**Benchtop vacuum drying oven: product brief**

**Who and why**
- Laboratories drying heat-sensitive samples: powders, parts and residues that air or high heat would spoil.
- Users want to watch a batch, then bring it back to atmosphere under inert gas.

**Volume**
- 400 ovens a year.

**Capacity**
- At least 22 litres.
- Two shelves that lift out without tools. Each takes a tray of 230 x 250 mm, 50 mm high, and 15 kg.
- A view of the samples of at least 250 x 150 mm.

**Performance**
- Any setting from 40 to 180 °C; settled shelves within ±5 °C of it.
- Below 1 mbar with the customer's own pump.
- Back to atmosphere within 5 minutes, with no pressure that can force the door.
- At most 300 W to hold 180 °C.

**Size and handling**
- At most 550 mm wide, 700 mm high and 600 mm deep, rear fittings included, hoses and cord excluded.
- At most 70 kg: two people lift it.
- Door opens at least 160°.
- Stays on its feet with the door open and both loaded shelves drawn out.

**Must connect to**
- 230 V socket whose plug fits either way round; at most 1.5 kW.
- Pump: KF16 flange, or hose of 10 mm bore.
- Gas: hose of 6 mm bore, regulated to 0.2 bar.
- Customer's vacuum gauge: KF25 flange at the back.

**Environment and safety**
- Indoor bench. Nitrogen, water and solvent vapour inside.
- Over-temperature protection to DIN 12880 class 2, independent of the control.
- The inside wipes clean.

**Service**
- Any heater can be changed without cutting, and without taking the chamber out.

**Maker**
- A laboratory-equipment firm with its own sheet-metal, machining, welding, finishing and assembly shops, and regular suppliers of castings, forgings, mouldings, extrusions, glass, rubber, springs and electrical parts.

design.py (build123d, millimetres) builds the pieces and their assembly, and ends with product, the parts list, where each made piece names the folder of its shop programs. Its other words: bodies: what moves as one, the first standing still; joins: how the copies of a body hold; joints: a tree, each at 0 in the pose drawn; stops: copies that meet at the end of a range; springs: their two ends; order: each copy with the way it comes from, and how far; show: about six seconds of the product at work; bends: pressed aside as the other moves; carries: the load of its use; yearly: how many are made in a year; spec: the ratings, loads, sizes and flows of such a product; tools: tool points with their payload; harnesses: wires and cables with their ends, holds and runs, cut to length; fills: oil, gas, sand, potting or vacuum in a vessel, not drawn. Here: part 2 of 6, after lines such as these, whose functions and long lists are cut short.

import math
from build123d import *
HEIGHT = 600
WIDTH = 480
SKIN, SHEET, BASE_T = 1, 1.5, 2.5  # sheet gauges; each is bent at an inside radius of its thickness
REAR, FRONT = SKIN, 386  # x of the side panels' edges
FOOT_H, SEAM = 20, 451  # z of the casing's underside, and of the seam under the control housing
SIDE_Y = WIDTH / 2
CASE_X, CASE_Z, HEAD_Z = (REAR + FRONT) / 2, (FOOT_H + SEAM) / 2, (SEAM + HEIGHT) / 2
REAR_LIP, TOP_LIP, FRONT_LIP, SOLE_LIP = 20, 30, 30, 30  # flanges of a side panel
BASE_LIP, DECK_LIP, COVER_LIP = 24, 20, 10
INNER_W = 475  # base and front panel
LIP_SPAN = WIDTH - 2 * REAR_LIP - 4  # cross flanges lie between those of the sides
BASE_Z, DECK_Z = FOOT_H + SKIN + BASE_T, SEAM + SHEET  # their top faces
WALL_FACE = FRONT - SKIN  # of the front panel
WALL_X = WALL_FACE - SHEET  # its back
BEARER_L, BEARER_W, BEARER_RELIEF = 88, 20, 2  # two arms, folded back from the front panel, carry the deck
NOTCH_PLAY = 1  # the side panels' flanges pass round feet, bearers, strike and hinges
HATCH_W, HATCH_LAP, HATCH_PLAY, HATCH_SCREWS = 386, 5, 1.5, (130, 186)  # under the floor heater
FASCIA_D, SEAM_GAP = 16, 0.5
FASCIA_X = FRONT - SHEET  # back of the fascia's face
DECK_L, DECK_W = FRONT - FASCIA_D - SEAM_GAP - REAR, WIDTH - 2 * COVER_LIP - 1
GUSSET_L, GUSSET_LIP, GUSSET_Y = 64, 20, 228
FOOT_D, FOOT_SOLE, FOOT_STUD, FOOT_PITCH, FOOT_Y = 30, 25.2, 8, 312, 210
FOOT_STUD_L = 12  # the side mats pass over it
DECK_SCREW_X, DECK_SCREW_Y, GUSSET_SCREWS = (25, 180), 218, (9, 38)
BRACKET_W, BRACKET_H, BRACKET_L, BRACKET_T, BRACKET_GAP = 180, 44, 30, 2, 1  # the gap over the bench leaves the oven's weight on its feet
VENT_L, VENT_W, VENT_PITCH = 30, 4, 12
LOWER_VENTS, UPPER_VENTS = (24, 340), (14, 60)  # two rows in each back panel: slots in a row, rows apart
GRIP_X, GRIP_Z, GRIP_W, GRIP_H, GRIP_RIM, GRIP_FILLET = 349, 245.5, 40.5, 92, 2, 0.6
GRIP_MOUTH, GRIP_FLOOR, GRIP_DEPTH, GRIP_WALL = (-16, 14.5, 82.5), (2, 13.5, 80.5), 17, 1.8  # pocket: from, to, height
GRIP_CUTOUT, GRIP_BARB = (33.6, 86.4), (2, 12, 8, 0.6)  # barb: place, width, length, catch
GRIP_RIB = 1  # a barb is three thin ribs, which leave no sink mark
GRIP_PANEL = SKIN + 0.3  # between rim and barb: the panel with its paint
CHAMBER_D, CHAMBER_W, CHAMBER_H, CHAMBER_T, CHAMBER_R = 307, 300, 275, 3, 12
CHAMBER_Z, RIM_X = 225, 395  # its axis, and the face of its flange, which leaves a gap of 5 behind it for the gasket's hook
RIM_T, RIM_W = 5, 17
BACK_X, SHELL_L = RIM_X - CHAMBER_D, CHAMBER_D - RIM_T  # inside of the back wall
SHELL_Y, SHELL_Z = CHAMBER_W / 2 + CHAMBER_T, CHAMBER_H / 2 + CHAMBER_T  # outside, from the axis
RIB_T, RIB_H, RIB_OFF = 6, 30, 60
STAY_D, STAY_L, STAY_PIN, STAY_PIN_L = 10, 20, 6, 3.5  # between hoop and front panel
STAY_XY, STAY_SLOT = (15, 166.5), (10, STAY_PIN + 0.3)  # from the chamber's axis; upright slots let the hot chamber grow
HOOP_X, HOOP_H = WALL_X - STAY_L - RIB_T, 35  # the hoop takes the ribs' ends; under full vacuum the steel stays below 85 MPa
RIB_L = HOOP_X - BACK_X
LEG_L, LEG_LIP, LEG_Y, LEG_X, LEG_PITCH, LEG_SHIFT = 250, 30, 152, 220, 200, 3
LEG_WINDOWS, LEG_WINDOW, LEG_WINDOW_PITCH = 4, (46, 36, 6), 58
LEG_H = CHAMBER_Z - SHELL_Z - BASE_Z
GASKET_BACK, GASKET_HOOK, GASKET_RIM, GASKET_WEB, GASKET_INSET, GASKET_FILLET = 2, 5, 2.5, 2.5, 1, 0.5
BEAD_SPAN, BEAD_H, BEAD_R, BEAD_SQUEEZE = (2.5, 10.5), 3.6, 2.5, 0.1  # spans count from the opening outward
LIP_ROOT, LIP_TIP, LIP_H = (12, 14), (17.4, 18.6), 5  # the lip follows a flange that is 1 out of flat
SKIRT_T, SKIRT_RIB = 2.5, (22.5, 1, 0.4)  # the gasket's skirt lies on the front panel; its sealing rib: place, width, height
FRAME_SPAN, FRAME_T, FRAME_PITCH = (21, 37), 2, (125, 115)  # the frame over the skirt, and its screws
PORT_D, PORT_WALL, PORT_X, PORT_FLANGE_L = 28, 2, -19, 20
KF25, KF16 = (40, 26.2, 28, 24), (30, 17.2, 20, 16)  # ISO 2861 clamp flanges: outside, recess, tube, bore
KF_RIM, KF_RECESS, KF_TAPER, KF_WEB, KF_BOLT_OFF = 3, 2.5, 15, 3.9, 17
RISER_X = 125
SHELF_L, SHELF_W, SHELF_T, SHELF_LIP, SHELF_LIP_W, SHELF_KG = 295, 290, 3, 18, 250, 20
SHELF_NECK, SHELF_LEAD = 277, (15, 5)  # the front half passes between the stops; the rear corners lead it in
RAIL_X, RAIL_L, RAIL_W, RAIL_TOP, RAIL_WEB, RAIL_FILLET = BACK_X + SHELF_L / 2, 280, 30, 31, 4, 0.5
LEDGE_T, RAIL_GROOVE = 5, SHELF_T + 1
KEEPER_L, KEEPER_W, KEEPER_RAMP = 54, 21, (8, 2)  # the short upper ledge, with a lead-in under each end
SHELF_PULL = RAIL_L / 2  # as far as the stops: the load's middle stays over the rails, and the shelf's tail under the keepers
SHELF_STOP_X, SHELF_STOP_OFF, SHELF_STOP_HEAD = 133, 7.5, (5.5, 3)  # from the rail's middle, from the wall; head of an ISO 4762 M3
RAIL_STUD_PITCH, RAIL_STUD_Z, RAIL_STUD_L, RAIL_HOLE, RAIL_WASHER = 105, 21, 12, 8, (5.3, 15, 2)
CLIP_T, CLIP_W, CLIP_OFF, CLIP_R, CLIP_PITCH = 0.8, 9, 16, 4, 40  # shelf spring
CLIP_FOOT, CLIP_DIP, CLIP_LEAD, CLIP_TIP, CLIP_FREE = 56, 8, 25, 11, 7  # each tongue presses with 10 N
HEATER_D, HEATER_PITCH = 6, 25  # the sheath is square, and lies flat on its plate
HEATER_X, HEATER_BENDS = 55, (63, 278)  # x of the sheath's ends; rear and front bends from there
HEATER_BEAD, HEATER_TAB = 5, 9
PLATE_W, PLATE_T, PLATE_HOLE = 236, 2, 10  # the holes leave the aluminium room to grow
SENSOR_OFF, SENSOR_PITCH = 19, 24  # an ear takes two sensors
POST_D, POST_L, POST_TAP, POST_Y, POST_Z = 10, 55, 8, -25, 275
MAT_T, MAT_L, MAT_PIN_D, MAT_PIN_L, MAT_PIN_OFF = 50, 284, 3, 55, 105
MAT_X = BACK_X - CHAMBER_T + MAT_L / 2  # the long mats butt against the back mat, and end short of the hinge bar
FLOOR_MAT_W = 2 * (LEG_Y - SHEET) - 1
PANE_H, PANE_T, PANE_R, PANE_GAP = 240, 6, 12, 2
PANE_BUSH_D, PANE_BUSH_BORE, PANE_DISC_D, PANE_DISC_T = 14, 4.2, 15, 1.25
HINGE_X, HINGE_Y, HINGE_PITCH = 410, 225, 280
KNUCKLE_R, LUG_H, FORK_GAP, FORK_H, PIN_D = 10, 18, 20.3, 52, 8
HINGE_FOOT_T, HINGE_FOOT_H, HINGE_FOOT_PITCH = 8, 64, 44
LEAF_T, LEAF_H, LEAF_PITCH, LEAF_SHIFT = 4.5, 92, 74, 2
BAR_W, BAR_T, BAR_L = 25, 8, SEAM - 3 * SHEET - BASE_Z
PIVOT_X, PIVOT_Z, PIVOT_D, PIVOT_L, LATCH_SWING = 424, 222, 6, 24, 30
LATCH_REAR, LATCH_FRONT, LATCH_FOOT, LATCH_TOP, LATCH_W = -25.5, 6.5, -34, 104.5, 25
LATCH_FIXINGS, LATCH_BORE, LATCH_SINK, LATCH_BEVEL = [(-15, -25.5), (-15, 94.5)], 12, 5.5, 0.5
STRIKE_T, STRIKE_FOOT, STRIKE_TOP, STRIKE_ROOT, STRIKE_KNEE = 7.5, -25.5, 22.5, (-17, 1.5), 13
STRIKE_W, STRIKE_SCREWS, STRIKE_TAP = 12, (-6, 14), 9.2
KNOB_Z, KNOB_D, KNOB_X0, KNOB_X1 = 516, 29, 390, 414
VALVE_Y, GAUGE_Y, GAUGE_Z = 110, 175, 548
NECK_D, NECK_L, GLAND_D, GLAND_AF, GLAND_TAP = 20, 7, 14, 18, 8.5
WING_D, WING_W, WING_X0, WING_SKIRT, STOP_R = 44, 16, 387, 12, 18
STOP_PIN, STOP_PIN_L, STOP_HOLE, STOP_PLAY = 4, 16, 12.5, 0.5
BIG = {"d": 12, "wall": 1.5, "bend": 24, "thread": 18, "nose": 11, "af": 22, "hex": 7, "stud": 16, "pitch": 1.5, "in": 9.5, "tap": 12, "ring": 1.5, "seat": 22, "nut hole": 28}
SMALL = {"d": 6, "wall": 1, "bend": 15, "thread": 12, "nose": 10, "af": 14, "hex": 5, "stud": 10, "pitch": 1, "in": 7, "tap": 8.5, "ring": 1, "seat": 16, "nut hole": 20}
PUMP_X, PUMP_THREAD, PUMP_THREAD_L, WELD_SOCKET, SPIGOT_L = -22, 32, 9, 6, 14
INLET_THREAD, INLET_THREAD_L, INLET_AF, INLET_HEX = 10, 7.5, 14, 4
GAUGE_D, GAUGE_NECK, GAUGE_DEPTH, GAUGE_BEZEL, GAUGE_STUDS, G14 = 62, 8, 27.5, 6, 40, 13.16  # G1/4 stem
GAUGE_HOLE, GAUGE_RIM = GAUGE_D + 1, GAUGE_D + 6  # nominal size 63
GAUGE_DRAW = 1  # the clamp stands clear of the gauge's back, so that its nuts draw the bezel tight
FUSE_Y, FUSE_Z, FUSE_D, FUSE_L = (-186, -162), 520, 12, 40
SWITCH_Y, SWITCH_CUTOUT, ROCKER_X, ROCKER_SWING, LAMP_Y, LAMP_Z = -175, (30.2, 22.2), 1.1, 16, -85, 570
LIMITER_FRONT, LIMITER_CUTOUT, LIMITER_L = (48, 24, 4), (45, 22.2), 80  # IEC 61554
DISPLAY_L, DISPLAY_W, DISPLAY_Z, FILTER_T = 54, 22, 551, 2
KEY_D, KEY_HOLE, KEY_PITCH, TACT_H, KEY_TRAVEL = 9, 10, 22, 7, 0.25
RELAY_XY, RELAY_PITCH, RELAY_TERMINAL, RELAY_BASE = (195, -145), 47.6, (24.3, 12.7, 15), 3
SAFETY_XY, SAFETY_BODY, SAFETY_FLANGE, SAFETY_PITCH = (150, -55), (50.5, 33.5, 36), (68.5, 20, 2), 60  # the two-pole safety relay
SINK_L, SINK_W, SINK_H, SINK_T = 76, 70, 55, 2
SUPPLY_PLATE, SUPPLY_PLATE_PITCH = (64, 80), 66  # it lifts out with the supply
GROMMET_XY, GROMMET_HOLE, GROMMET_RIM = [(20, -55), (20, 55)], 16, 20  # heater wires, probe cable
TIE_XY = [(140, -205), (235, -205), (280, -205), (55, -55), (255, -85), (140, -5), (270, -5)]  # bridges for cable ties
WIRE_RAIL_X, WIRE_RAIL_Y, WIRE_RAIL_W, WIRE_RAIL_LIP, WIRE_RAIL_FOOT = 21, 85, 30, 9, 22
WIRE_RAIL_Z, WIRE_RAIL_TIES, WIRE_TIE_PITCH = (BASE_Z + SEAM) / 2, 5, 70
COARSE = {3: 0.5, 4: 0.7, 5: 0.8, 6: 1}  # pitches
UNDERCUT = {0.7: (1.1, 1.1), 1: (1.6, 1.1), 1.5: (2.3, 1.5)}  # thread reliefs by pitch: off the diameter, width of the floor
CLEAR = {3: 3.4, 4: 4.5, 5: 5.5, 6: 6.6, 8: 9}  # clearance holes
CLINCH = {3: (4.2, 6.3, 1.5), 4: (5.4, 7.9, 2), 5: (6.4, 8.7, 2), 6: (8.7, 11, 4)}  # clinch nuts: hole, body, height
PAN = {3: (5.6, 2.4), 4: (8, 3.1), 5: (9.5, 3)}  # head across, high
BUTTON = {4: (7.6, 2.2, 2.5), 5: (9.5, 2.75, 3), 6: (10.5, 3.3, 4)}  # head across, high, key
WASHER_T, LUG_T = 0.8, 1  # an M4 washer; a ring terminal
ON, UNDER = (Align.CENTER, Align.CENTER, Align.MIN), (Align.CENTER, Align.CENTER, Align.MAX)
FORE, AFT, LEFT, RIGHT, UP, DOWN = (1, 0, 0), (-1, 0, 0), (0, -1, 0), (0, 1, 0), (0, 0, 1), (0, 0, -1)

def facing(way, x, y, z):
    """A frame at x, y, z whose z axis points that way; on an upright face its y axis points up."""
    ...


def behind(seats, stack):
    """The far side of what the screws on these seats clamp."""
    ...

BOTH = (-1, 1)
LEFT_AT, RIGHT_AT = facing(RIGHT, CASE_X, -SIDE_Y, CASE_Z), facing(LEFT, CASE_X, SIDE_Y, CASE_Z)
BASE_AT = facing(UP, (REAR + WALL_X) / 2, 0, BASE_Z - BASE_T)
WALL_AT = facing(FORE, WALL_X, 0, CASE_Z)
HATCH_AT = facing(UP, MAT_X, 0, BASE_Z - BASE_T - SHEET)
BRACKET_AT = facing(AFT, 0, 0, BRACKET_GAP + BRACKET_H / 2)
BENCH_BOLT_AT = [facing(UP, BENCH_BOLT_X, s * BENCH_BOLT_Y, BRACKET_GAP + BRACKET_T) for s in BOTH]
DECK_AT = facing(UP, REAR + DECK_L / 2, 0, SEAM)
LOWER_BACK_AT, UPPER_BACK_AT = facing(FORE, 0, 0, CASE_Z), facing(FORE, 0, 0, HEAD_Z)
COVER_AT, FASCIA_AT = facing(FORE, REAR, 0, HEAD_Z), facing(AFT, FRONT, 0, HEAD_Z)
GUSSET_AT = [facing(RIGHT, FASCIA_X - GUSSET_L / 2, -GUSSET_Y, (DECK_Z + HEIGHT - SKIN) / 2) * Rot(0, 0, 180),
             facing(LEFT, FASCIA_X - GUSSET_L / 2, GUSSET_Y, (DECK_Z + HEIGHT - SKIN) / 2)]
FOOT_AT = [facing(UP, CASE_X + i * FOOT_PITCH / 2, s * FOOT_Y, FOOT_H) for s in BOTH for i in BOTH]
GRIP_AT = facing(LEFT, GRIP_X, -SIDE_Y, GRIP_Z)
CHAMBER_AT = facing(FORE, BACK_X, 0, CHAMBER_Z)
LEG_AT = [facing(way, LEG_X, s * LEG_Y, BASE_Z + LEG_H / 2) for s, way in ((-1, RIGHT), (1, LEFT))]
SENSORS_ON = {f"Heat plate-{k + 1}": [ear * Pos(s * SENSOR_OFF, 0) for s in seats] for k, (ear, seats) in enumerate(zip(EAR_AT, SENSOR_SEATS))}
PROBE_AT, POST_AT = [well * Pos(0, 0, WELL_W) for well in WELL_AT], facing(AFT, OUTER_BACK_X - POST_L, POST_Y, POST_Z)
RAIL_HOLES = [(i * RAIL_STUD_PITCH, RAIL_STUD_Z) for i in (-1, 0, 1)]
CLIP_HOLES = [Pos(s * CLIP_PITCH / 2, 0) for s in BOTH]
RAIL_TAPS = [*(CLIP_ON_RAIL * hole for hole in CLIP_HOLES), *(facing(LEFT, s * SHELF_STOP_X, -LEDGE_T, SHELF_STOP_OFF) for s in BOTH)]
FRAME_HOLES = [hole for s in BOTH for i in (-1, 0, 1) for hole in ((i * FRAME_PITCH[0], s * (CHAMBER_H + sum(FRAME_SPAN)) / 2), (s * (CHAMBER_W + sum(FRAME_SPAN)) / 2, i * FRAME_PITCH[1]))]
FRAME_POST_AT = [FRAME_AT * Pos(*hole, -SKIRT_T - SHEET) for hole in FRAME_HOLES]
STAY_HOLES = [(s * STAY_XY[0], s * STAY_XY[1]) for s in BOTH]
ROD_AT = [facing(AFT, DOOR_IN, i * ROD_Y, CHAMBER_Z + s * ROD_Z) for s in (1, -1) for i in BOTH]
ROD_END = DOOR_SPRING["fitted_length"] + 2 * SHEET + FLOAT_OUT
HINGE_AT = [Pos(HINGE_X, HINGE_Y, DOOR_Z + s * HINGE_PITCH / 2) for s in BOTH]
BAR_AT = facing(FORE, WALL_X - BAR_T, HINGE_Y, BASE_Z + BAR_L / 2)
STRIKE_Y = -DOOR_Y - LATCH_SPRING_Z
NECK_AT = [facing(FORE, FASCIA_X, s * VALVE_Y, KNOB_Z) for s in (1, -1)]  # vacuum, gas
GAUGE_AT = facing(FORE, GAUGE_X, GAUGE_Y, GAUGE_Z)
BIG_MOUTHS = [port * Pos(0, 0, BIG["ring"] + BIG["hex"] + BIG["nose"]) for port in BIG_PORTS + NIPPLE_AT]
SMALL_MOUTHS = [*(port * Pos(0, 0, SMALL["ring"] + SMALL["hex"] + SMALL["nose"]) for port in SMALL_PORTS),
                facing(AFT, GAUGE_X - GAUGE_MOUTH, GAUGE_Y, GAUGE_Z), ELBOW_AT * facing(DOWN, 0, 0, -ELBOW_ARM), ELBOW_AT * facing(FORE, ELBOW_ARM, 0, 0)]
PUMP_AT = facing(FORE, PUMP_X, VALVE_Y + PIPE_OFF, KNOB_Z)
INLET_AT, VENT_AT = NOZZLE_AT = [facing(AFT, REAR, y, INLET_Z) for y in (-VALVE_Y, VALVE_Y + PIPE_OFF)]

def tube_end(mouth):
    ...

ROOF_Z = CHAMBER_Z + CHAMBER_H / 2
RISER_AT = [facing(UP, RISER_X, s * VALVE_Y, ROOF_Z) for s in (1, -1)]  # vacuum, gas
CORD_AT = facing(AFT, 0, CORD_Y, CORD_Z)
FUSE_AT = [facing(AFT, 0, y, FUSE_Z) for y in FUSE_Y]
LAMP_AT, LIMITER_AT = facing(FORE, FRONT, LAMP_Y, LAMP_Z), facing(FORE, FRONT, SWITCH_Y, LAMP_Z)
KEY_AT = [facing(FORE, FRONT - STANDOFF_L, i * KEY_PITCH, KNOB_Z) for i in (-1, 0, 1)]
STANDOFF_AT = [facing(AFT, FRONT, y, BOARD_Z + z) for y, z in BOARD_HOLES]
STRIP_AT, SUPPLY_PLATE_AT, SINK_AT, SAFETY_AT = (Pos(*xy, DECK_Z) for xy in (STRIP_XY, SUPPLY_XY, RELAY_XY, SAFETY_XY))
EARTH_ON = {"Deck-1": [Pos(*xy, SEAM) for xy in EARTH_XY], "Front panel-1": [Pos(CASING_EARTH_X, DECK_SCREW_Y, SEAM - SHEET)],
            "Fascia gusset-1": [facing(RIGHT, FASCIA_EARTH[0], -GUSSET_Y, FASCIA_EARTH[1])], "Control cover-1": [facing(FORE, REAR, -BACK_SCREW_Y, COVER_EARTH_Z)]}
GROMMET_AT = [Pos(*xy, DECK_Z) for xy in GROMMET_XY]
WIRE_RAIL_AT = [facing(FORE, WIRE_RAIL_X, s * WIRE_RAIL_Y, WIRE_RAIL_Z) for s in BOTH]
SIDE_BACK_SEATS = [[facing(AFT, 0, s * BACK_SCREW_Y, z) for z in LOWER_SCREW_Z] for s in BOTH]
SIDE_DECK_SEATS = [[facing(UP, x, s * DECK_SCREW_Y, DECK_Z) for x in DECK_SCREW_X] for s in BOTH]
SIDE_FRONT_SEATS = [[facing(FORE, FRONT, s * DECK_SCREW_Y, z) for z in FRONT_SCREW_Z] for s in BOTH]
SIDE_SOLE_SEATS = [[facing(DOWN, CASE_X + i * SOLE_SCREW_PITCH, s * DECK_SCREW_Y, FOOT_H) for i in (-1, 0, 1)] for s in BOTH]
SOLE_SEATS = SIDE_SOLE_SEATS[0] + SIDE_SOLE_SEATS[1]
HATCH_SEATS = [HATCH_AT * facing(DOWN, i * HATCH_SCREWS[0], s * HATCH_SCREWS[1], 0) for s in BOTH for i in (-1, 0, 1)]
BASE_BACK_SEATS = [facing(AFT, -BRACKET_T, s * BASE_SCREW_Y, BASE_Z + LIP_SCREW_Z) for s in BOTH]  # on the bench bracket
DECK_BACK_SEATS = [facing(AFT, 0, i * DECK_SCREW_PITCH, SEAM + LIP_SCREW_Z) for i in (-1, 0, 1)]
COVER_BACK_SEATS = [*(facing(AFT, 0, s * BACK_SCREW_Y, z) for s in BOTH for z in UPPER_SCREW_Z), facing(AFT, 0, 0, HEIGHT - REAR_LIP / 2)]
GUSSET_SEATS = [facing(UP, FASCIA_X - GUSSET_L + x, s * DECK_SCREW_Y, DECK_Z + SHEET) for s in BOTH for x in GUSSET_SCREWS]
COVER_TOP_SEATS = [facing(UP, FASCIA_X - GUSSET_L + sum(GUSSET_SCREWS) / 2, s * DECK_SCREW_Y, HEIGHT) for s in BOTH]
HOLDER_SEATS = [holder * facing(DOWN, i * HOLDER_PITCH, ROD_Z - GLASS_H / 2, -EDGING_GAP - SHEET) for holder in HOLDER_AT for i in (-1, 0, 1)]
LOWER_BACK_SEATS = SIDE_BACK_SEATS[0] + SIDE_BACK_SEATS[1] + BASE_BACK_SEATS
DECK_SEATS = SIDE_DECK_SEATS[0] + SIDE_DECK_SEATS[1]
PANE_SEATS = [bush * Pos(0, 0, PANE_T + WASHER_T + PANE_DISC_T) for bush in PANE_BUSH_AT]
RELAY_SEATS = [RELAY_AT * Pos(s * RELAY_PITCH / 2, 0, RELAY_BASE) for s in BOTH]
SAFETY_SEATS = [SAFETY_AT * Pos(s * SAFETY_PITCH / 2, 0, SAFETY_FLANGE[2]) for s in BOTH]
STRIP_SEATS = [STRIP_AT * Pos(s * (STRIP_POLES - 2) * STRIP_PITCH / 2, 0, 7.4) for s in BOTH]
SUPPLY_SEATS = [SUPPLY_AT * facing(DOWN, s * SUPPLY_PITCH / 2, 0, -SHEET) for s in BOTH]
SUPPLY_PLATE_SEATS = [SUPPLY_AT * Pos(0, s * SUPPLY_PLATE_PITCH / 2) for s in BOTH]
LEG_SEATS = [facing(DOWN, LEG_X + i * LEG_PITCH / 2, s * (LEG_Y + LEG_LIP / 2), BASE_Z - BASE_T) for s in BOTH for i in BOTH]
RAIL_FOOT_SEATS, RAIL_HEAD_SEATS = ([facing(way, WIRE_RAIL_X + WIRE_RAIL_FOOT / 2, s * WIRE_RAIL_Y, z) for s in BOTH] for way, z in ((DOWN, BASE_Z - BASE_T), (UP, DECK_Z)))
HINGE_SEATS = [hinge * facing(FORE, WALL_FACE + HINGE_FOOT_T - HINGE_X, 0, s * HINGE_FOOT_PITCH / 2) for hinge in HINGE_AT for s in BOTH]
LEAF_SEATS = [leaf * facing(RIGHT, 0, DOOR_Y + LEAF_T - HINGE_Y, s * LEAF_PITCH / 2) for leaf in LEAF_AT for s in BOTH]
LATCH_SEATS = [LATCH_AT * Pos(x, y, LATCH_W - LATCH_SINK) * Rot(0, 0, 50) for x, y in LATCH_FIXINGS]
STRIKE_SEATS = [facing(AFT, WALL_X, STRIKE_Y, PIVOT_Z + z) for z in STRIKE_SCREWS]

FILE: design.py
# clinch nuts, by the copy that they are pressed into and the way they come from
NUTS_M4 = {("Left side panel-1", FORE): behind(SIDE_BACK_SEATS[0], 2 * SKIN),
           ("Left side panel-1", DOWN): behind(SIDE_DECK_SEATS[0], SHEET + SKIN),
           ("Right side panel-1", FORE): behind(SIDE_BACK_SEATS[1], 2 * SKIN),
           ("Right side panel-1", DOWN): behind(SIDE_DECK_SEATS[1], SHEET + SKIN),
           ("Front panel-1", DOWN): behind(GUSSET_SEATS, 3 * SHEET), ("Front panel-1", AFT): behind(SIDE_FRONT_SEATS[0], SKIN + SHEET),
           ("Base-1", FORE): behind(BASE_BACK_SEATS, BRACKET_T + SKIN + BASE_T), ("Base-1", UP): behind(SOLE_SEATS, SKIN + BASE_T) + behind(HATCH_SEATS, SHEET + BASE_T),
           ("Deck-1", FORE): behind(DECK_BACK_SEATS, SKIN + SHEET),
           ("Deck-1", DOWN): behind(RELAY_SEATS, RELAY_BASE + SINK_T + SHEET) + behind(SUPPLY_PLATE_SEATS, 2 * SHEET) + behind(SAFETY_SEATS, SAFETY_FLANGE[2] + SHEET),
           ("Control cover-1", FORE): behind(COVER_BACK_SEATS, 2 * SKIN),
           ("Fascia gusset-1", DOWN): behind(COVER_TOP_SEATS[:1], SKIN + SHEET), ("Fascia gusset-2", DOWN): behind(COVER_TOP_SEATS[1:], SKIN + SHEET),
           ("Door tray-1", AFT): behind(PANE_SEATS, PANE_DISC_T + WASHER_T + PANE_T + PANE_GAP + SHEET),
           ("Glass holder-1", FORE): behind(HOLDER_SEATS[:3], 2 * SHEET), ("Glass holder-2", FORE): behind(HOLDER_SEATS[3:], 2 * SHEET),
           **{(f"Wire rail-{k + 1}", UP): behind([seat], BASE_T + SHEET) for k, seat in enumerate(RAIL_FOOT_SEATS)},
           **{(f"Wire rail-{k + 1}", DOWN): behind([seat], 2 * SHEET) for k, seat in enumerate(RAIL_HEAD_SEATS)}}
NUTS_M5 = {("Door tray-1", LEFT): behind(LEAF_SEATS, LEAF_T + SHEET), ("Door tray-1", RIGHT): behind(LATCH_SEATS, LATCH_W - LATCH_SINK + SHEET)}
NUTS_M6 = {("Chamber leg-1", UP): behind(LEG_SEATS[:2], BASE_T + SHEET), ("Chamber leg-2", UP): behind(LEG_SEATS[2:], BASE_T + SHEET)}
ROD_END_AT = [rod * Pos(0, 0, ROD_END) for rod in ROD_AT]
EARTH_STACKS = {"Deck-1": SHEET + LUG_T, "Front panel-1": 2 * SHEET, "Fascia gusset-1": SHEET + LUG_T, "Control cover-1": SKIN + LUG_T}
EARTH_WASHER_AT = [*(stud * Pos(0, 0, EARTH_STACKS[host]) for host, studs in EARTH_ON.items() for stud in studs), POST_AT * Pos(0, 0, LUG_T)]
HEX_NUTS_M4 = {"rod": [washer * Pos(0, 0, WASHER_T) for washer in ROD_END_AT], "earth": [washer * Pos(0, 0, WASHER_T) for washer in EARTH_WASHER_AT[:-1]],
               "gauge": behind([GAUGE_AT * Pos(0, s * GAUGE_STUDS / 2, GAUGE_NECK - GAUGE_DRAW) for s in BOTH], SHEET)}
NUTS_M3 = {("Deck-1", DOWN): [facing(DOWN, seat.position.X, seat.position.Y, SEAM) for seat in STRIP_SEATS],
           **{(plate, FORE): behind([sensor * Pos(s * SENSOR_PITCH / 2, 0) for sensor in sensors for s in BOTH], PLATE_T) for plate, sensors in SENSORS_ON.items()}}


# ================================================================ features that many pieces share
def own(frame, places):
    """Places in the product, as the piece that stands at frame has them."""
    return [frame.inverse() * place for place in places]


def turned(*outline):
    """A solid of revolution about z, from an outline of (diameter, z)."""
    with BuildPart() as solid:
        with BuildSketch(Plane.XZ):
            Polygon(*[(d / 2, z) for d, z in outline], align=None)
        revolve(axis=Axis.Z)
    return solid.part


def hexagon(flats, z0, z1):
    """A hexagon with its corners chamfered at 30 degrees."""
    corners = flats / math.cos(math.radians(30))
    drop = min((corners - 0.95 * flats) / 2 * math.tan(math.radians(30)), (z1 - z0) / 4)
    with BuildPart() as solid:
        with BuildSketch(Plane.XY.offset(z0)):
            RegularPolygon(flats / 2, 6, major_radius=False)
        extrude(amount=z1 - z0)
        add(turned((0, z0), (0.95 * flats, z0), (corners + 0.1, z0 + drop), (corners + 0.1, z1 - drop), (0.95 * flats, z1), (0, z1)), mode=Mode.INTERSECT)
    return solid.part


def blind_hole(d, deep):
    """Drilled down from z = 0, with the drill's point."""
    return turned((0, 0), (d, 0), (d, -deep), (0, -deep - d / 2 / math.tan(math.radians(59))))


def tapped_hole(d, pitch, deep):
    """A blind thread down from z = 0; its core hole goes two pitches further."""
    with BuildPart() as hole:
        add(blind_hole(d - pitch, deep + 2 * pitch))
        Cylinder(d / 2, deep, align=UNDER)
    return hole.part


def threaded_end(d, pitch, shoulder, tip):
    """Outline of an outside thread, from its relief at the shoulder to the chamfer at its tip."""
    (less, floor), way = UNDERCUT[pitch], math.copysign(1, tip - shoulder)
    return [(d - less, shoulder), (d - less, shoulder + way * floor), (d, shoulder + way * (floor + less / 2)), (d, tip - way * less / 2), (d - less, tip)]


def patch(x0, x1, y0, y1, r=0):
    """A rectangle between limits."""
    with BuildSketch() as face:
        with Locations(((x0 + x1) / 2, (y0 + y1) / 2)):
            Rectangle(x1 - x0, y1 - y0)
        if r:
            fillet(face.vertices(), r)
    return face.sketch


def nearest(sketch, *points):
    """The corners of a sketch that lie at these points."""
    return [sketch.vertices().sort_by_distance((x, y, 0))[0] for x, y in points]


def folded(points, t, r=0):
    """The section of a sheet with square bends: the points follow one face, and the metal lies to their left."""
    r = r or t
    path = [Vector(p) for p in points]
    lefts = [Vector(UP).cross((b - a).normalized()) for a, b in zip(path, path[1:])]
    other = [p + n * t for p, n in zip(path, [lefts[0], *(a + b for a, b in zip(lefts, lefts[1:])), lefts[-1]])]
    with BuildSketch() as section:
        Polygon(*[(p.X, p.Y) for p in path + other[::-1]], align=None)
        for k in range(1, len(path) - 1):
            outer, inner = (path[k], other[k]) if lefts[k - 1].cross(lefts[k]).Z > 0 else (other[k], path[k])
            fillet(nearest(section, (inner.X, inner.Y)), r)
            fillet(nearest(section, (outer.X, outer.Y)), r + t)
    return section.sketch


def flange(span, high, t, wide=0, lip=0):
    """A flange folded up along the y axis, its outer face on x = 0; above the bend it may be wider, or turn in as a lip."""
    with BuildPart() as fold:
        with BuildSketch(Plane.XZ):
            add(folded([(-3 * t, 0), (0, 0), (0, high)] + ([(-lip, high)] if lip else []), t))
        extrude(amount=span / 2, both=True)
        if wide:
            with Locations((-t / 2, 0, 2 * t)):
                Box(t, wide, high - 2 * t, align=ON)
    return fold.part


def tray(length, width, t, highs, spans=(0, 0, 0, 0), wides=(0, 0, 0, 0), lips=(0, 0, 0, 0)):
    """A sheet on z = 0 with flanges folded up at +x, +y, -x and -y, and a relief at each corner; sizes are outside."""
    x1, y1, x0, y0 = (s * (size / 2 - 2 * t * bool(high)) for s, size, high in zip((1, 1, -1, -1), (length, width) * 2, highs))
    middles = [(length / 2, (y0 + y1) / 2), ((x0 + x1) / 2, width / 2), (-length / 2, (y0 + y1) / 2), ((x0 + x1) / 2, -width / 2)]
    with BuildPart() as sheet:
        extrude(patch(x0, x1, y0, y1), amount=t)  # the brake leaves the corners open
        for k, full in enumerate((y1 - y0, x1 - x0) * 2):
            if highs[k]:
                with Locations(Pos(*middles[k]) * Rot(0, 0, 90 * k)):
                    add(flange(spans[k] or full, highs[k], t, wides[k], lips[k]))
    return sheet.part


def mouth_band(outer, inner=None):
    """The chamber's opening grown by outer, less the same grown by inner."""
    with BuildSketch() as band:
        RectangleRounded(CHAMBER_W + 2 * outer, CHAMBER_H + 2 * outer, CHAMBER_R + outer)
        if inner is not None:
            RectangleRounded(CHAMBER_W + 2 * inner, CHAMBER_H + 2 * inner, CHAMBER_R + inner, mode=Mode.SUBTRACT)
    return band.sketch


def tie_bridge():
    """Two slots that a cable tie passes; the wires run along x."""
    with BuildSketch() as slots:
        with GridLocations(0, 9, 1, 2):
            SlotOverall(8, 3)
    return slots.sketch


def kf_face(size):
    """The outline of a KF flange with its face on z = 0, from the floor of its recess round to its tube."""
    outside, recess, tube, _ = size
    return [(recess, KF_RECESS), (recess, 0), (outside, 0), (outside, KF_RIM), (tube, KF_RIM + (outside - tube) / 2 * math.tan(math.radians(KF_TAPER)))]


def straight_tube(d, wall, length):
    with BuildPart() as tube:
        Cylinder(d / 2, length, align=ON)
        Cylinder(d / 2 - wall, length, align=ON, mode=Mode.SUBTRACT)
    return tube.part


def bent_tube(corners, size):
    """A pipe that starts at the origin."""
    with BuildPart() as tube:
        with BuildLine() as path:
            FilletPolyline(*[Vector(p) - Vector(corners[0]) for p in corners], radius=size["bend"])
        with BuildSketch(Plane((0, 0, 0), z_dir=Vector(corners[1]) - Vector(corners[0]))):
            Circle(size["d"] / 2)
            Circle(size["d"] / 2 - size["wall"], mode=Mode.SUBTRACT)
        sweep(path=path.wire())
    return tube.part


def coil(spring):
    return straight_tube(spring["outer"], spring["wire"], spring["fitted_length"])  # drawn as the room that its coils take


# ================================================================ casing
def side_panel(at, highs, side, fittings):
    """Screwed on by its four flanges, so that its face stays plain; it slides off sideways.
    fittings: the middle, width and height of what stands on the front panel, in a notch of the front flange."""
    with BuildPart() as panel:
        add(tray(FRONT - REAR, SEAM - FOOT_H, SKIN, highs))
        for seats, d in ((SIDE_BACK_SEATS[side] + SIDE_DECK_SEATS[side], CLINCH[4][0]), (SIDE_FRONT_SEATS[side] + SIDE_SOLE_SEATS[side], CLEAR[4]),
                         (FOOT_AT[2 * side:2 * side + 2], FOOT_D + 2 * NOTCH_PLAY)):
            with Locations(own(at, seats)):
                Cylinder(d / 2, 10, mode=Mode.SUBTRACT)
        with Locations(own(at, [facing(UP, WALL_FACE - BEARER_L / 2, BOTH[side] * DECK_SCREW_Y, SEAM)])):
            Box(BEARER_L + 2 * NOTCH_PLAY, BEARER_W + 2 * NOTCH_PLAY, 4, mode=Mode.SUBTRACT)
        for y, z, wide, high in fittings:
            edge = BOTH[side] * (SIDE_Y - FRONT_LIP)
            with Locations(own(at, [facing(FORE, FRONT, edge, z)])):
                Box(2 * abs(y - edge) + wide + NOTCH_PLAY, high + 2 * NOTCH_PLAY, 4, mode=Mode.SUBTRACT)
    return panel.part


def make_left_side_panel():
    strike = (STRIKE_Y, PIVOT_Z + (STRIKE_FOOT + STRIKE_TOP) / 2, STRIKE_W, STRIKE_TOP - STRIKE_FOOT)
    with BuildPart() as panel:
        add(side_panel(LEFT_AT, (REAR_LIP, TOP_LIP, FRONT_LIP, SOLE_LIP), 0, [strike]))
        with Locations(own(LEFT_AT, [GRIP_AT])):
            Box(*GRIP_CUTOUT, 4, mode=Mode.SUBTRACT)
    return panel.part


def make_right_side_panel():
    return side_panel(RIGHT_AT, (FRONT_LIP, TOP_LIP, REAR_LIP, SOLE_LIP), 1, [(HINGE_Y, hinge.position.Z, 2 * KNUCKLE_R, HINGE_FOOT_H) for hinge in HINGE_AT])


def make_base():
    with BuildPart() as base:
        add(tray(WALL_X - REAR, INNER_W, BASE_T, (BASE_LIP, 0, BASE_LIP, 0), spans=(2 * HINGE_Y - BAR_W - 5, 0, LIP_SPAN, 0)))
        for seats, d in ((FOOT_AT, CLEAR[FOOT_STUD]), (RAIL_FOOT_SEATS, CLEAR[4]), (NUTS_M4["Base-1", FORE] + NUTS_M4["Base-1", UP], CLINCH[4][0])):
            with Locations(own(BASE_AT, seats)):
                Cylinder(d / 2, 8, mode=Mode.SUBTRACT)
        with BuildSketch():  # the chamber is pushed forward until its stays meet the front panel
            with Locations([seat.position for seat in own(BASE_AT, LEG_SEATS)]):
                SlotCenterToCenter(LEG_SHIFT, CLEAR[6])
        extrude(amount=BASE_T, mode=Mode.SUBTRACT)
        with BuildSketch():  # the floor mat and its heater come out through this opening
            with Locations((MAT_X - BASE_AT.position.X, 0)):
                RectangleRounded(MAT_L + 2 * HATCH_PLAY, FLOOR_MAT_W + 2 * HATCH_PLAY, 2 * HATCH_PLAY)
        extrude(amount=BASE_T, mode=Mode.SUBTRACT)
    return base.part


def make_base_hatch():
    """It reaches under the chamber's legs, and so ties the two sides of the base together."""
    with BuildPart() as hatch:
        with BuildSketch():
            RectangleRounded(MAT_L + 2 * (HATCH_PLAY + HATCH_LAP), HATCH_W, 4)
        extrude(amount=SHEET)
        for seats, d in ((HATCH_SEATS, CLEAR[4]), (LEG_SEATS, BUTTON[6][0] + LEG_SHIFT + HATCH_PLAY)):
            with Locations(own(HATCH_AT, seats)):
                Hole(d / 2)
    return hatch.part


def make_bench_bracket():
    """Ties the back of the base to the bench, so that a push on the open door can't tip the oven."""
    with BuildPart() as bracket:
        add(tray(BRACKET_W, BRACKET_H, BRACKET_T, (0, 0, 0, BRACKET_L)))
        for seats, d in ((BASE_BACK_SEATS, CLEAR[4]), (BENCH_BOLT_AT, CLEAR[6])):
            with Locations(own(BRACKET_AT, seats)):
                Cylinder(d / 2, 8, mode=Mode.SUBTRACT)
    return bracket.part


def make_front_panel():
    """With the base it makes the chassis: it carries chamber mouth, door and deck while the side panels are off."""
    bearers = [(s * DECK_SCREW_Y, SEAM - CASE_Z) for s in BOTH]
    with BuildPart() as panel:
        with BuildSketch():
            Rectangle(INNER_W, SEAM - FOOT_H - 3 * SKIN)
            with Locations((0, CHAMBER_Z - CASE_Z)):
                add(mouth_band(RIM_W + 1.5), mode=Mode.SUBTRACT)  # the hot flange passes without touching
                with Locations(STAY_HOLES):
                    SlotOverall(*STAY_SLOT, rotation=90, mode=Mode.SUBTRACT)
            with Locations(bearers):
                Rectangle(BEARER_W + 2 * BEARER_RELIEF, 4 * SHEET + BEARER_RELIEF, mode=Mode.SUBTRACT)
        extrude(amount=SHEET)
        with Locations([Plane((*bearer, SHEET), x_dir=RIGHT, z_dir=DOWN) for bearer in bearers]):
            add(flange(BEARER_W, BEARER_L, SHEET))
        for seats, d in ((HINGE_SEATS, CLEAR[6]), (STRIKE_SEATS, CLEAR[5]), (SIDE_FRONT_SEATS[0], CLINCH[4][0]), (SIDE_FRONT_SEATS[1], CLEAR[4]), (FRAME_POST_AT, CLINCH[3][0])):
            with Locations(own(WALL_AT, seats)):
                Hole(d / 2)
        for seats, d in ((NUTS_M4["Front panel-1", DOWN], CLINCH[4][0]), (EARTH_ON["Front panel-1"], 4)):
            with Locations(own(WALL_AT, seats)):
                Cylinder(d / 2, 4, mode=Mode.SUBTRACT)
    return panel.part


def make_hinge_bar():
    """Welded on the base, and to the front panel under its bearer: base and deck take the door's twist."""
    with BuildPart() as bar:
        Box(BAR_W, BAR_L, BAR_T, align=ON)
        with Locations(own(BAR_AT, HINGE_SEATS)):
            Hole(6 / 2)  # M6
        with Locations(own(BAR_AT, SIDE_FRONT_SEATS[1])):
            Hole(4 / 2)  # M4
    return bar.part


def make_deck():
    with BuildPart() as deck:
        with BuildSketch():
            Rectangle(DECK_L - 4 * SHEET, DECK_W)
            with Locations([(x - DECK_AT.position.X, y) for x, y in TIE_XY]):
                add(tie_bridge(), mode=Mode.SUBTRACT)
            for s, size in ((1, BIG), (-1, SMALL)):
                with Locations((RISER_X - DECK_AT.position.X, s * VALVE_Y)):
                    Circle(size["nut hole"] / 2, mode=Mode.SUBTRACT)  # the deck lifts off over the risers' union nuts
        extrude(amount=SHEET)
        with Locations(Pos(-DECK_L / 2, 0) * Rot(0, 0, 180)):
            add(flange(LIP_SPAN, DECK_LIP, SHEET))
        with Locations(Pos(DECK_L / 2, 0, SHEET) * Rot(180, 0, 0)):
            add(flange(2 * DECK_SCREW_Y - BEARER_W - 4, DECK_LIP, SHEET))
        for seats, d in ((DECK_SEATS + GUSSET_SEATS + RAIL_HEAD_SEATS, CLEAR[4]), (SUPPLY_SEATS, PAN[3][0] + 2), (GROMMET_AT, GROMMET_HOLE),
                         (EARTH_ON["Deck-1"], 4), (EARTH_ON["Front panel-1"], CLEAR[4]),
                         (NUTS_M4["Deck-1", FORE] + NUTS_M4["Deck-1", DOWN], CLINCH[4][0]), (NUTS_M3["Deck-1", DOWN], CLINCH[3][0])):
            with Locations(own(DECK_AT, seats)):
                Cylinder(d / 2, 8, mode=Mode.SUBTRACT)
    return deck.part


def make_supply_plate():
    with BuildPart() as plate:
        with BuildSketch():
            RectangleRounded(*SUPPLY_PLATE, 3)
        extrude(amount=SHEET)
        for seats, d in ((SUPPLY_SEATS, CLEAR[3]), (SUPPLY_PLATE_SEATS, CLEAR[4])):
            with Locations(own(SUPPLY_PLATE_AT, seats)):
                Hole(d / 2)
    return plate.part


def make_wire_rail():
    """Stands between base and deck, and keeps the wires off the insulation."""
    with BuildPart() as rail:
        add(tray(WIRE_RAIL_W, SEAM - BASE_Z, SHEET, (WIRE_RAIL_LIP, WIRE_RAIL_FOOT) * 2))
        with BuildSketch():
            with GridLocations(0, WIRE_TIE_PITCH, 1, WIRE_RAIL_TIES):
                add(tie_bridge(), rotation=90)
        extrude(amount=SHEET, mode=Mode.SUBTRACT)
        with Locations(own(WIRE_RAIL_AT[0], RAIL_FOOT_SEATS[:1] + RAIL_HEAD_SEATS[:1])):
            Cylinder(CLINCH[4][0] / 2, 8, mode=Mode.SUBTRACT)
    return rail.part


def vent_rows(count, apart):
    with BuildSketch() as rows:
        with GridLocations(VENT_PITCH, apart, count, 2):
            SlotOverall(VENT_L, VENT_W, rotation=90)
    return rows.sketch


def make_lower_back_panel():
    with BuildPart() as panel:
        with BuildSketch():
            RectangleRounded(WIDTH - 1, SEAM - FOOT_H - SEAM_GAP, 2)
            with Locations((0, CHAMBER_Z - CASE_Z)):
                Circle(KF25[0] / 2 + 1, mode=Mode.SUBTRACT)
            add(vent_rows(*LOWER_VENTS), mode=Mode.SUBTRACT)  # air rises behind the insulation
        extrude(amount=SKIN)
        with Locations(own(LOWER_BACK_AT, LOWER_BACK_SEATS)):
            Hole(CLEAR[4] / 2)
    return panel.part


def make_upper_back_panel():
    with BuildPart() as panel:
        with BuildSketch():
            RectangleRounded(WIDTH - 1, HEIGHT - SEAM - SEAM_GAP, 2)
            add(vent_rows(*UPPER_VENTS), mode=Mode.SUBTRACT)
        extrude(amount=SKIN)
        for seats, d in ((DECK_BACK_SEATS + COVER_BACK_SEATS, CLEAR[4]), ([CORD_AT], 20.2), (FUSE_AT, FUSE_D + 0.2), (NOZZLE_AT, INLET_THREAD + 0.5), ([PUMP_AT], PUMP_THREAD + 0.5)):
            with Locations(own(UPPER_BACK_AT, seats)):
                Hole(d / 2)
    return panel.part


def make_control_cover():
    half = (HEIGHT - SEAM) / 2
    with BuildPart() as cover:
        with BuildSketch(Plane.XY.offset(2 * SKIN)):
            add(folded([(SIDE_Y - COVER_LIP, -half), (SIDE_Y, -half), (SIDE_Y, half), (-SIDE_Y, half), (-SIDE_Y, -half), (COVER_LIP - SIDE_Y, -half)], SKIN))
        extrude(amount=DECK_L - 2 * SKIN)
        with Locations([Plane((s * SIDE_Y, 0, 0), x_dir=DOWN, z_dir=(-s, 0, 0)) for s in BOTH]):
            add(flange(2 * half - 8 * SKIN, REAR_LIP, SKIN))
        with Locations(Plane((0, half, 0), x_dir=DOWN, z_dir=LEFT)):
            add(flange(LIP_SPAN, REAR_LIP, SKIN))
        with Locations(own(COVER_AT, COVER_BACK_SEATS)):
            Cylinder(CLINCH[4][0] / 2, 8, mode=Mode.SUBTRACT)
        with Locations(own(COVER_AT, COVER_TOP_SEATS)):
            Cylinder(CLEAR[4] / 2, 4, mode=Mode.SUBTRACT)
        with Locations(own(COVER_AT, EARTH_ON["Control cover-1"])):
            Cylinder(4 / 2, 4, mode=Mode.SUBTRACT)
    return cover.part


def make_fascia():
    short = math.degrees(STOP_PLAY / STOP_R)
    with BuildPart() as fascia:
        add(tray(WIDTH, HEIGHT - SEAM, SHEET, (FASCIA_D,) * 4, wides=(HEIGHT - SEAM, 0) * 2))
        for seats, d in ((NECK_AT, NECK_D + 0.3), ([GAUGE_AT], GAUGE_HOLE), ([LAMP_AT], 10.2), (KEY_AT, KEY_HOLE), (STANDOFF_AT, CLINCH[3][0])):
            with Locations(own(FASCIA_AT, seats)):
                Hole(d / 2)
        with BuildSketch(Plane(own(FASCIA_AT, [facing(FORE, FASCIA_X, 0, 0)])[0])):
            with Locations((SWITCH_Y, KNOB_Z)):
                Rectangle(*SWITCH_CUTOUT, rotation=90)
            with Locations((SWITCH_Y, LAMP_Z)):
                Rectangle(*LIMITER_CUTOUT)
            with Locations((0, DISPLAY_Z)):
                RectangleRounded(DISPLAY_L, DISPLAY_W, 2)
            SlotArc(Edge.make_circle(STOP_R, Plane((VALVE_Y, KNOB_Z, 0)), 90 + short, 180 - short), STOP_PIN + 2 * STOP_PLAY)  # its ends stop the vacuum valve
        extrude(amount=SHEET, mode=Mode.SUBTRACT)
    return fascia.part


def make_fascia_gusset():
    high, nose = HEIGHT - SKIN - DECK_Z, FASCIA_D + 1
    with BuildPart() as gusset:
        with Locations((-nose / 2, 0)):
            add(tray(GUSSET_L - nose, high, SHEET, (0, GUSSET_LIP, 0, GUSSET_LIP)))
        extrude(patch(0, GUSSET_L / 2 - 2 * SHEET, 8 - high / 2, high / 2 - 8), amount=SHEET)  # reaches into the fascia
        with Locations((GUSSET_L / 2, 0)):
            add(flange(high - 16, GUSSET_LIP, SHEET))
        with Locations(own(GUSSET_AT[1], GUSSET_SEATS[2:]) + own(GUSSET_AT[0], GUSSET_SEATS[:2])):
            Cylinder(CLEAR[4] / 2, 8, mode=Mode.SUBTRACT)
        with Locations(own(GUSSET_AT[1], COVER_TOP_SEATS[1:]) + own(GUSSET_AT[0], COVER_TOP_SEATS[:1])):
            Cylinder(CLINCH[4][0] / 2, 8, mode=Mode.SUBTRACT)
        with Locations(own(GUSSET_AT[0], EARTH_ON["Fascia gusset-1"])):
            Hole(4 / 2)
    return gusset.part

def grip_section(z, wall):
    """The finger pocket at a depth, grown by a wall; its rear side is a ramp."""
    share = (GRIP_RIM - z) / (GRIP_RIM + GRIP_DEPTH)
    x0, x1, high = (a + (b - a) * share for a, b in zip(GRIP_MOUTH, GRIP_FLOOR))
    ramp = math.atan2(GRIP_FLOOR[0] - GRIP_MOUTH[0], GRIP_RIM + GRIP_DEPTH)
    return Pos(0, 0, z) * patch(x0 - wall / math.cos(ramp), x1 + wall, -high / 2 - wall, high / 2 + wall, 0.8 + wall)


def grip_pocket(top, wall):
    with BuildPart() as pocket:
        loft([grip_section(top, wall), grip_section(-GRIP_DEPTH - wall, wall)])
        fillet(pocket.edges().group_by(Axis.Z)[0], GRIP_FILLET + wall)
    return pocket.part


def make_grip():
    (x, wide, long, catch), edge = GRIP_BARB, GRIP_CUTOUT[1] / 2
    with BuildPart() as grip:
        with BuildSketch():
            RectangleRounded(GRIP_W, GRIP_H, 2.5)
        extrude(amount=GRIP_RIM, taper=8)
        add(grip_pocket(0, GRIP_WALL))
        with BuildSketch(*(Plane.YZ.offset(x + i * wide / 2) for i in (-1, 0, 1))):  # a barb on each end wall snaps behind the panel
            Polygon((edge - 1, -GRIP_PANEL), (edge - 1, -long), (edge + catch, -GRIP_PANEL - catch / 2), (edge + catch, -GRIP_PANEL), align=None)
            mirror(about=Plane.YZ)
        extrude(amount=GRIP_RIB / 2, both=True)
        add(grip_pocket(GRIP_RIM, 0), mode=Mode.SUBTRACT)
    return grip.part


def make_foot():
    with BuildPart() as foot:
        Cone(FOOT_SOLE / 2, FOOT_D / 2, FOOT_H, align=UNDER)
        fillet(foot.edges().group_by(Axis.Z)[0], 1.8)
        Cylinder(FOOT_D / 2 - 1, 2, align=UNDER, mode=Mode.SUBTRACT)
    return foot.part


def make_foot_stud():
    """Its plate bears on the base, in a notch of the side panel."""
    with BuildPart() as stud:
        with Locations((0, 0, SKIN)):
            Cylinder(FOOT_STUD / 2, FOOT_STUD_L, align=ON)
            chamfer(stud.edges().group_by(Axis.Z)[-1], 0.8)
            Cylinder(FOOT_D / 2 - 1, 2 + SKIN, align=UNDER)
    return stud.part


# ================================================================ chamber
def half_shell(up):
    """A U about the chamber's axis: the roof (1) or the floor (-1) with half of each side."""
    with BuildPart() as half:
        extrude(folded([(up * SHELL_Y, 0), (up * SHELL_Y, up * SHELL_Z), (-up * SHELL_Y, up * SHELL_Z), (-up * SHELL_Y, 0)], CHAMBER_T, CHAMBER_R), amount=SHELL_L, dir=UP)
    return half.part


def make_chamber_floor():
    return half_shell(-1)


def make_chamber_roof():
    with BuildPart() as roof:
        add(half_shell(1))
        for riser, size in zip(own(CHAMBER_AT, RISER_AT), (BIG, SMALL)):
            with Locations(riser):
                Cylinder(size["d"] / 2 + 0.05, 10, mode=Mode.SUBTRACT)
    return roof.part


def make_chamber_back():
    with BuildPart() as back:
        extrude(mouth_band(CHAMBER_T), amount=CHAMBER_T)
        Hole(PORT_D / 2 + 0.05)
    return back.part


def make_chamber_flange():
    with BuildPart() as rim:
        extrude(mouth_band(RIM_W, 0), amount=RIM_T)
    return rim.part


def make_chamber_hoop():
    """Half of the frame that keeps the mouth square under vacuum."""
    with BuildPart() as hoop:
        with BuildSketch():
            add(mouth_band(CHAMBER_T + HOOP_H, CHAMBER_T))
            split(bisect_by=Plane.YZ)
        extrude(amount=RIB_T)
        with Locations(STAY_XY):
            Hole(STAY_SLOT[1] / 2)
    return hoop.part


def make_chamber_stay():
    """Welded in the hoop. Its shoulder sets the flange's distance from the front panel, and its pin holds the chamber's mouth sideways."""
    with BuildPart() as stay:
        with Locations((0, 0, STAY_L / 2)):
            Cylinder(STAY_PIN / 2, STAY_L + 2 * STAY_PIN_L)
            chamfer(stay.edges().group_by(Axis.Z)[-1], 1)
            Cylinder(STAY_D / 2, STAY_L)
    return stay.part


def make_wall_rib():
    with BuildPart() as rib:
        with BuildSketch() as outline:
            add(patch(0, RIB_L, 0, RIB_H))
            chamfer(nearest(outline, (RIB_L, 0)), RIB_T)  # clears the hoop's weld
        extrude(amount=RIB_T)
    return rib.part


def make_back_rib():
    with BuildPart() as rib:
        Box(RIB_T, CHAMBER_H, RIB_H, align=ON)
    return rib.part


def make_chamber_leg():
    """A Z, whose foot points outward, so that the floor mat passes between the legs."""
    top, foot = LEG_H / 2, SHEET - LEG_H / 2
    with BuildPart() as leg:
        with BuildSketch(Plane.YZ):
            add(folded([(foot, SHEET - LEG_LIP), (foot, 0), (top, 0), (top, LEG_LIP)], SHEET))
        extrude(amount=LEG_L / 2, both=True)
        with BuildSketch():  # windows choke the flow of heat
            with GridLocations(LEG_WINDOW_PITCH, 0, LEG_WINDOWS, 1):
                RectangleRounded(*LEG_WINDOW)
        extrude(amount=SHEET, mode=Mode.SUBTRACT)
        with Locations(own(LEG_AT[0], LEG_SEATS[:2])):
            Cylinder(CLINCH[6][0] / 2, 10, mode=Mode.SUBTRACT)
    return leg.part


def make_port_tube():
    return straight_tube(PORT_D, PORT_WALL, BACK_X - PORT_X - PORT_FLANGE_L)


def make_port_flange():
    return turned((KF25[3], KF_RECESS), *kf_face(KF25), (PORT_D, PORT_FLANGE_L), (KF25[3], PORT_FLANGE_L))  # KF25


def make_vacuum_riser():
    return straight_tube(BIG["d"], BIG["wall"], tube_end(BIG_MOUTHS[0])[2] - ROOF_Z)


def make_gas_riser():
    return straight_tube(SMALL["d"], SMALL["wall"], tube_end(SMALL_MOUTHS[5])[2] - ROOF_Z)


def make_earth_post():
    """Reaches through the insulation, so that the earth wire's terminal stays cool."""
    with BuildPart() as post:
        Cylinder(POST_D / 2, POST_L, align=UNDER)
        add(tapped_hole(4, COARSE[4], POST_TAP), mode=Mode.SUBTRACT)
    return post.part


def make_door_gasket():
    """Hooked over the flange, whose face is z = 0. The soft lip, drawn free, seals as the door shuts; the bead bears the vacuum's load.
    The skirt closes the casing round the chamber's mouth."""
    outer, hook, back = RIM_W + GASKET_RIM, RIM_W - GASKET_HOOK, -RIM_T - GASKET_BACK
    panel, skirt, (place, wide, high) = WALL_FACE - RIM_X, WALL_FACE - RIM_X + SKIRT_T, SKIRT_RIB
    rib = [(place - wide, skirt), (place - wide / 2, skirt + high), (place + wide / 2, skirt + high), (place + wide, skirt)]
    crown = [(u, GASKET_WEB + BEAD_H) for u in BEAD_SPAN]
    tip = [(u, GASKET_WEB + LIP_H) for u in LIP_TIP]
    roots = [(u, GASKET_WEB) for u in (*BEAD_SPAN, *LIP_ROOT)]
    with BuildSketch() as section:
        Polygon((GASKET_INSET, 0), (GASKET_INSET, GASKET_WEB), roots[0], *crown, *roots[1:3], *tip, roots[3], (outer, GASKET_WEB),
                (outer, skirt), *rib, (FRAME_SPAN[1], skirt), (FRAME_SPAN[1], panel), (RIM_W, panel), (RIM_W, back),
                (hook, back), (hook, -RIM_T), (RIM_W, -RIM_T), (RIM_W, 0), align=None)
        fillet(nearest(section, *crown), BEAD_R)
        fillet(nearest(section, *roots, (outer, skirt), (RIM_W, back)), GASKET_FILLET)
    with BuildPart() as gasket:
        sweep(Pos(CHAMBER_W / 2, 0) * (Plane.XZ * section.sketch), path=mouth_band(0).wire())
        for holes, d in ((FRAME_HOLES, CLINCH[3][0] + 1), (STAY_HOLES, STAY_PIN + 2)):
            with Locations(holes):
                Hole(d / 2)
    return gasket.part


def make_gasket_frame():
    """Screwed down on its standoffs, it holds the gasket's skirt. It stands 1.5 from the gasket's rim, so the hook of 5 stays on as the hot silicone grows."""
    with BuildPart() as frame:
        extrude(mouth_band(FRAME_SPAN[1], FRAME_SPAN[0]), amount=FRAME_T)
        with Locations(FRAME_HOLES):
            Hole(CLEAR[3] / 2)
    return frame.part


def rail_section():
    """Seen along the rail: the wall is x = 0, and the shelf lies on y = 0."""
    with BuildSketch() as section:
        add(patch(0, RAIL_WEB, -LEDGE_T, RAIL_TOP))
        add(patch(0, RAIL_W, -LEDGE_T, 0))
        add(patch(0, KEEPER_W, RAIL_GROOVE, RAIL_GROOVE + LEDGE_T))  # keeps a drawn shelf from tipping
        fillet(section.vertices(), RAIL_FILLET)
    return section.sketch


def make_shelf_rail():
    """Bolted to the heated wall, which is z = 0: in vacuum it is the way that heat takes into the shelf."""
    end, (run, rise) = KEEPER_L / 2, KEEPER_RAMP
    with BuildPart() as rail:
        with BuildSketch(Plane.ZY):
            add(rail_section())
        extrude(amount=RAIL_L / 2, both=True)
        with BuildSketch(Plane.XY.offset(RAIL_WEB)):
            add(patch(end, RAIL_L / 2, RAIL_GROOVE / 2, RAIL_STUD_Z))
            Polygon((end - run, RAIL_GROOVE), (end - run, RAIL_GROOVE / 2), (end, RAIL_GROOVE / 2), (end, RAIL_GROOVE + rise), align=None)
            mirror(about=Plane.YZ)
        extrude(amount=RAIL_W, dir=UP, mode=Mode.SUBTRACT)
        with Locations(RAIL_HOLES):
            Hole(RAIL_HOLE / 2)  # clears the stud's weld
        with Locations(RAIL_TAPS):
            Cylinder(3 / 2, LEDGE_T, align=UNDER, mode=Mode.SUBTRACT)  # M3, through, so that it traps no air
    return rail.part


def make_shelf_spring():
    """Screwed on the rail's upper ledge, which is z = 0; two tongues reach down and press the shelf on the lower one."""
    dip, outer = math.radians(CLIP_DIP), CLIP_R + CLIP_T
    arm = (RAIL_GROOVE + LEDGE_T - SHELF_T - (CLIP_R + outer) * (1 - math.cos(dip))) / math.sin(dip)
    with BuildPart() as spring:
        with BuildLine(Plane.XZ) as underside:
            foot = Line((0, 0), (CLIP_FOOT / 2, 0))
            knee = JernArc(foot @ 1, foot % 1, CLIP_R, -CLIP_DIP)
            tongue = Line(knee @ 1, knee @ 1 + (knee % 1) * arm)
            crown = JernArc(tongue @ 1, tongue % 1, outer, CLIP_DIP + CLIP_LEAD)
            Line(crown @ 1, crown @ 1 + (crown % 1) * CLIP_TIP)
        with BuildSketch(Plane.YZ):
            add(patch(-CLIP_W / 2, CLIP_W / 2, 0, CLIP_T))
        sweep(path=underside.wire())
        mirror(about=Plane.YZ)
        with Locations(CLIP_HOLES):
            Hole(CLEAR[3] / 2)
    return spring.part


def make_shelf():
    """A shoulder on each edge meets the rail's stop. To take the shelf out, its front is lifted there, against the springs, until the shoulders pass over."""
    shoulder, tail, edge = SHELF_STOP_X - SHELF_STOP_HEAD[0] / 2 - SHELF_PULL, 2 * SHELF_T - SHELF_L / 2, SHELF_W / 2
    with BuildPart() as shelf:
        add(tray(SHELF_L, SHELF_W, SHELF_T, (SHELF_LIP, 0) * 2, spans=(SHELF_LIP_W, 0) * 2))
        with BuildSketch():
            add(patch(shoulder, SHELF_L, SHELF_NECK / 2, SHELF_W, 1))
            Polygon((tail, edge), (tail, edge - SHELF_LEAD[1]), (tail + SHELF_LEAD[0], edge), align=None)
            mirror(about=Plane.XZ)
        extrude(amount=SHELF_T, dir=UP, mode=Mode.SUBTRACT)
    return shelf.part


# ================================================================ heating and insulation
def make_heater():
    """A sheathed element bent to a W, with a ceramic bead and a 6.3 tab at each end."""
    rear, front = HEATER_BENDS
    a, b = 1.5 * HEATER_PITCH, 0.5 * HEATER_PITCH
    with BuildPart() as heater:
        with BuildLine() as path:
            Line((0, a), (front, a))
            ThreePointArc((front, a), (front + b, HEATER_PITCH), (front, b))
            Line((front, b), (rear, b))
            ThreePointArc((rear, b), (rear - b, 0), (rear, -b))
            Line((rear, -b), (front, -b))
            ThreePointArc((front, -b), (front + b, -HEATER_PITCH), (front, -a))
            Line((front, -a), (0, -a))
        with BuildSketch(Plane((0, a, 0), x_dir=RIGHT, z_dir=FORE)):
            RectangleRounded(HEATER_D, HEATER_D, 1)
        sweep(path=path.wire())
        with Locations([facing(AFT, 0, s * a, 0) for s in BOTH]):
            Cylinder(HEATER_D / 2 - 0.3, HEATER_BEAD, align=ON)
            with Locations((0, 0, HEATER_BEAD)):
                Box(6.3, 0.8, HEATER_TAB, align=ON)
    return heater.part
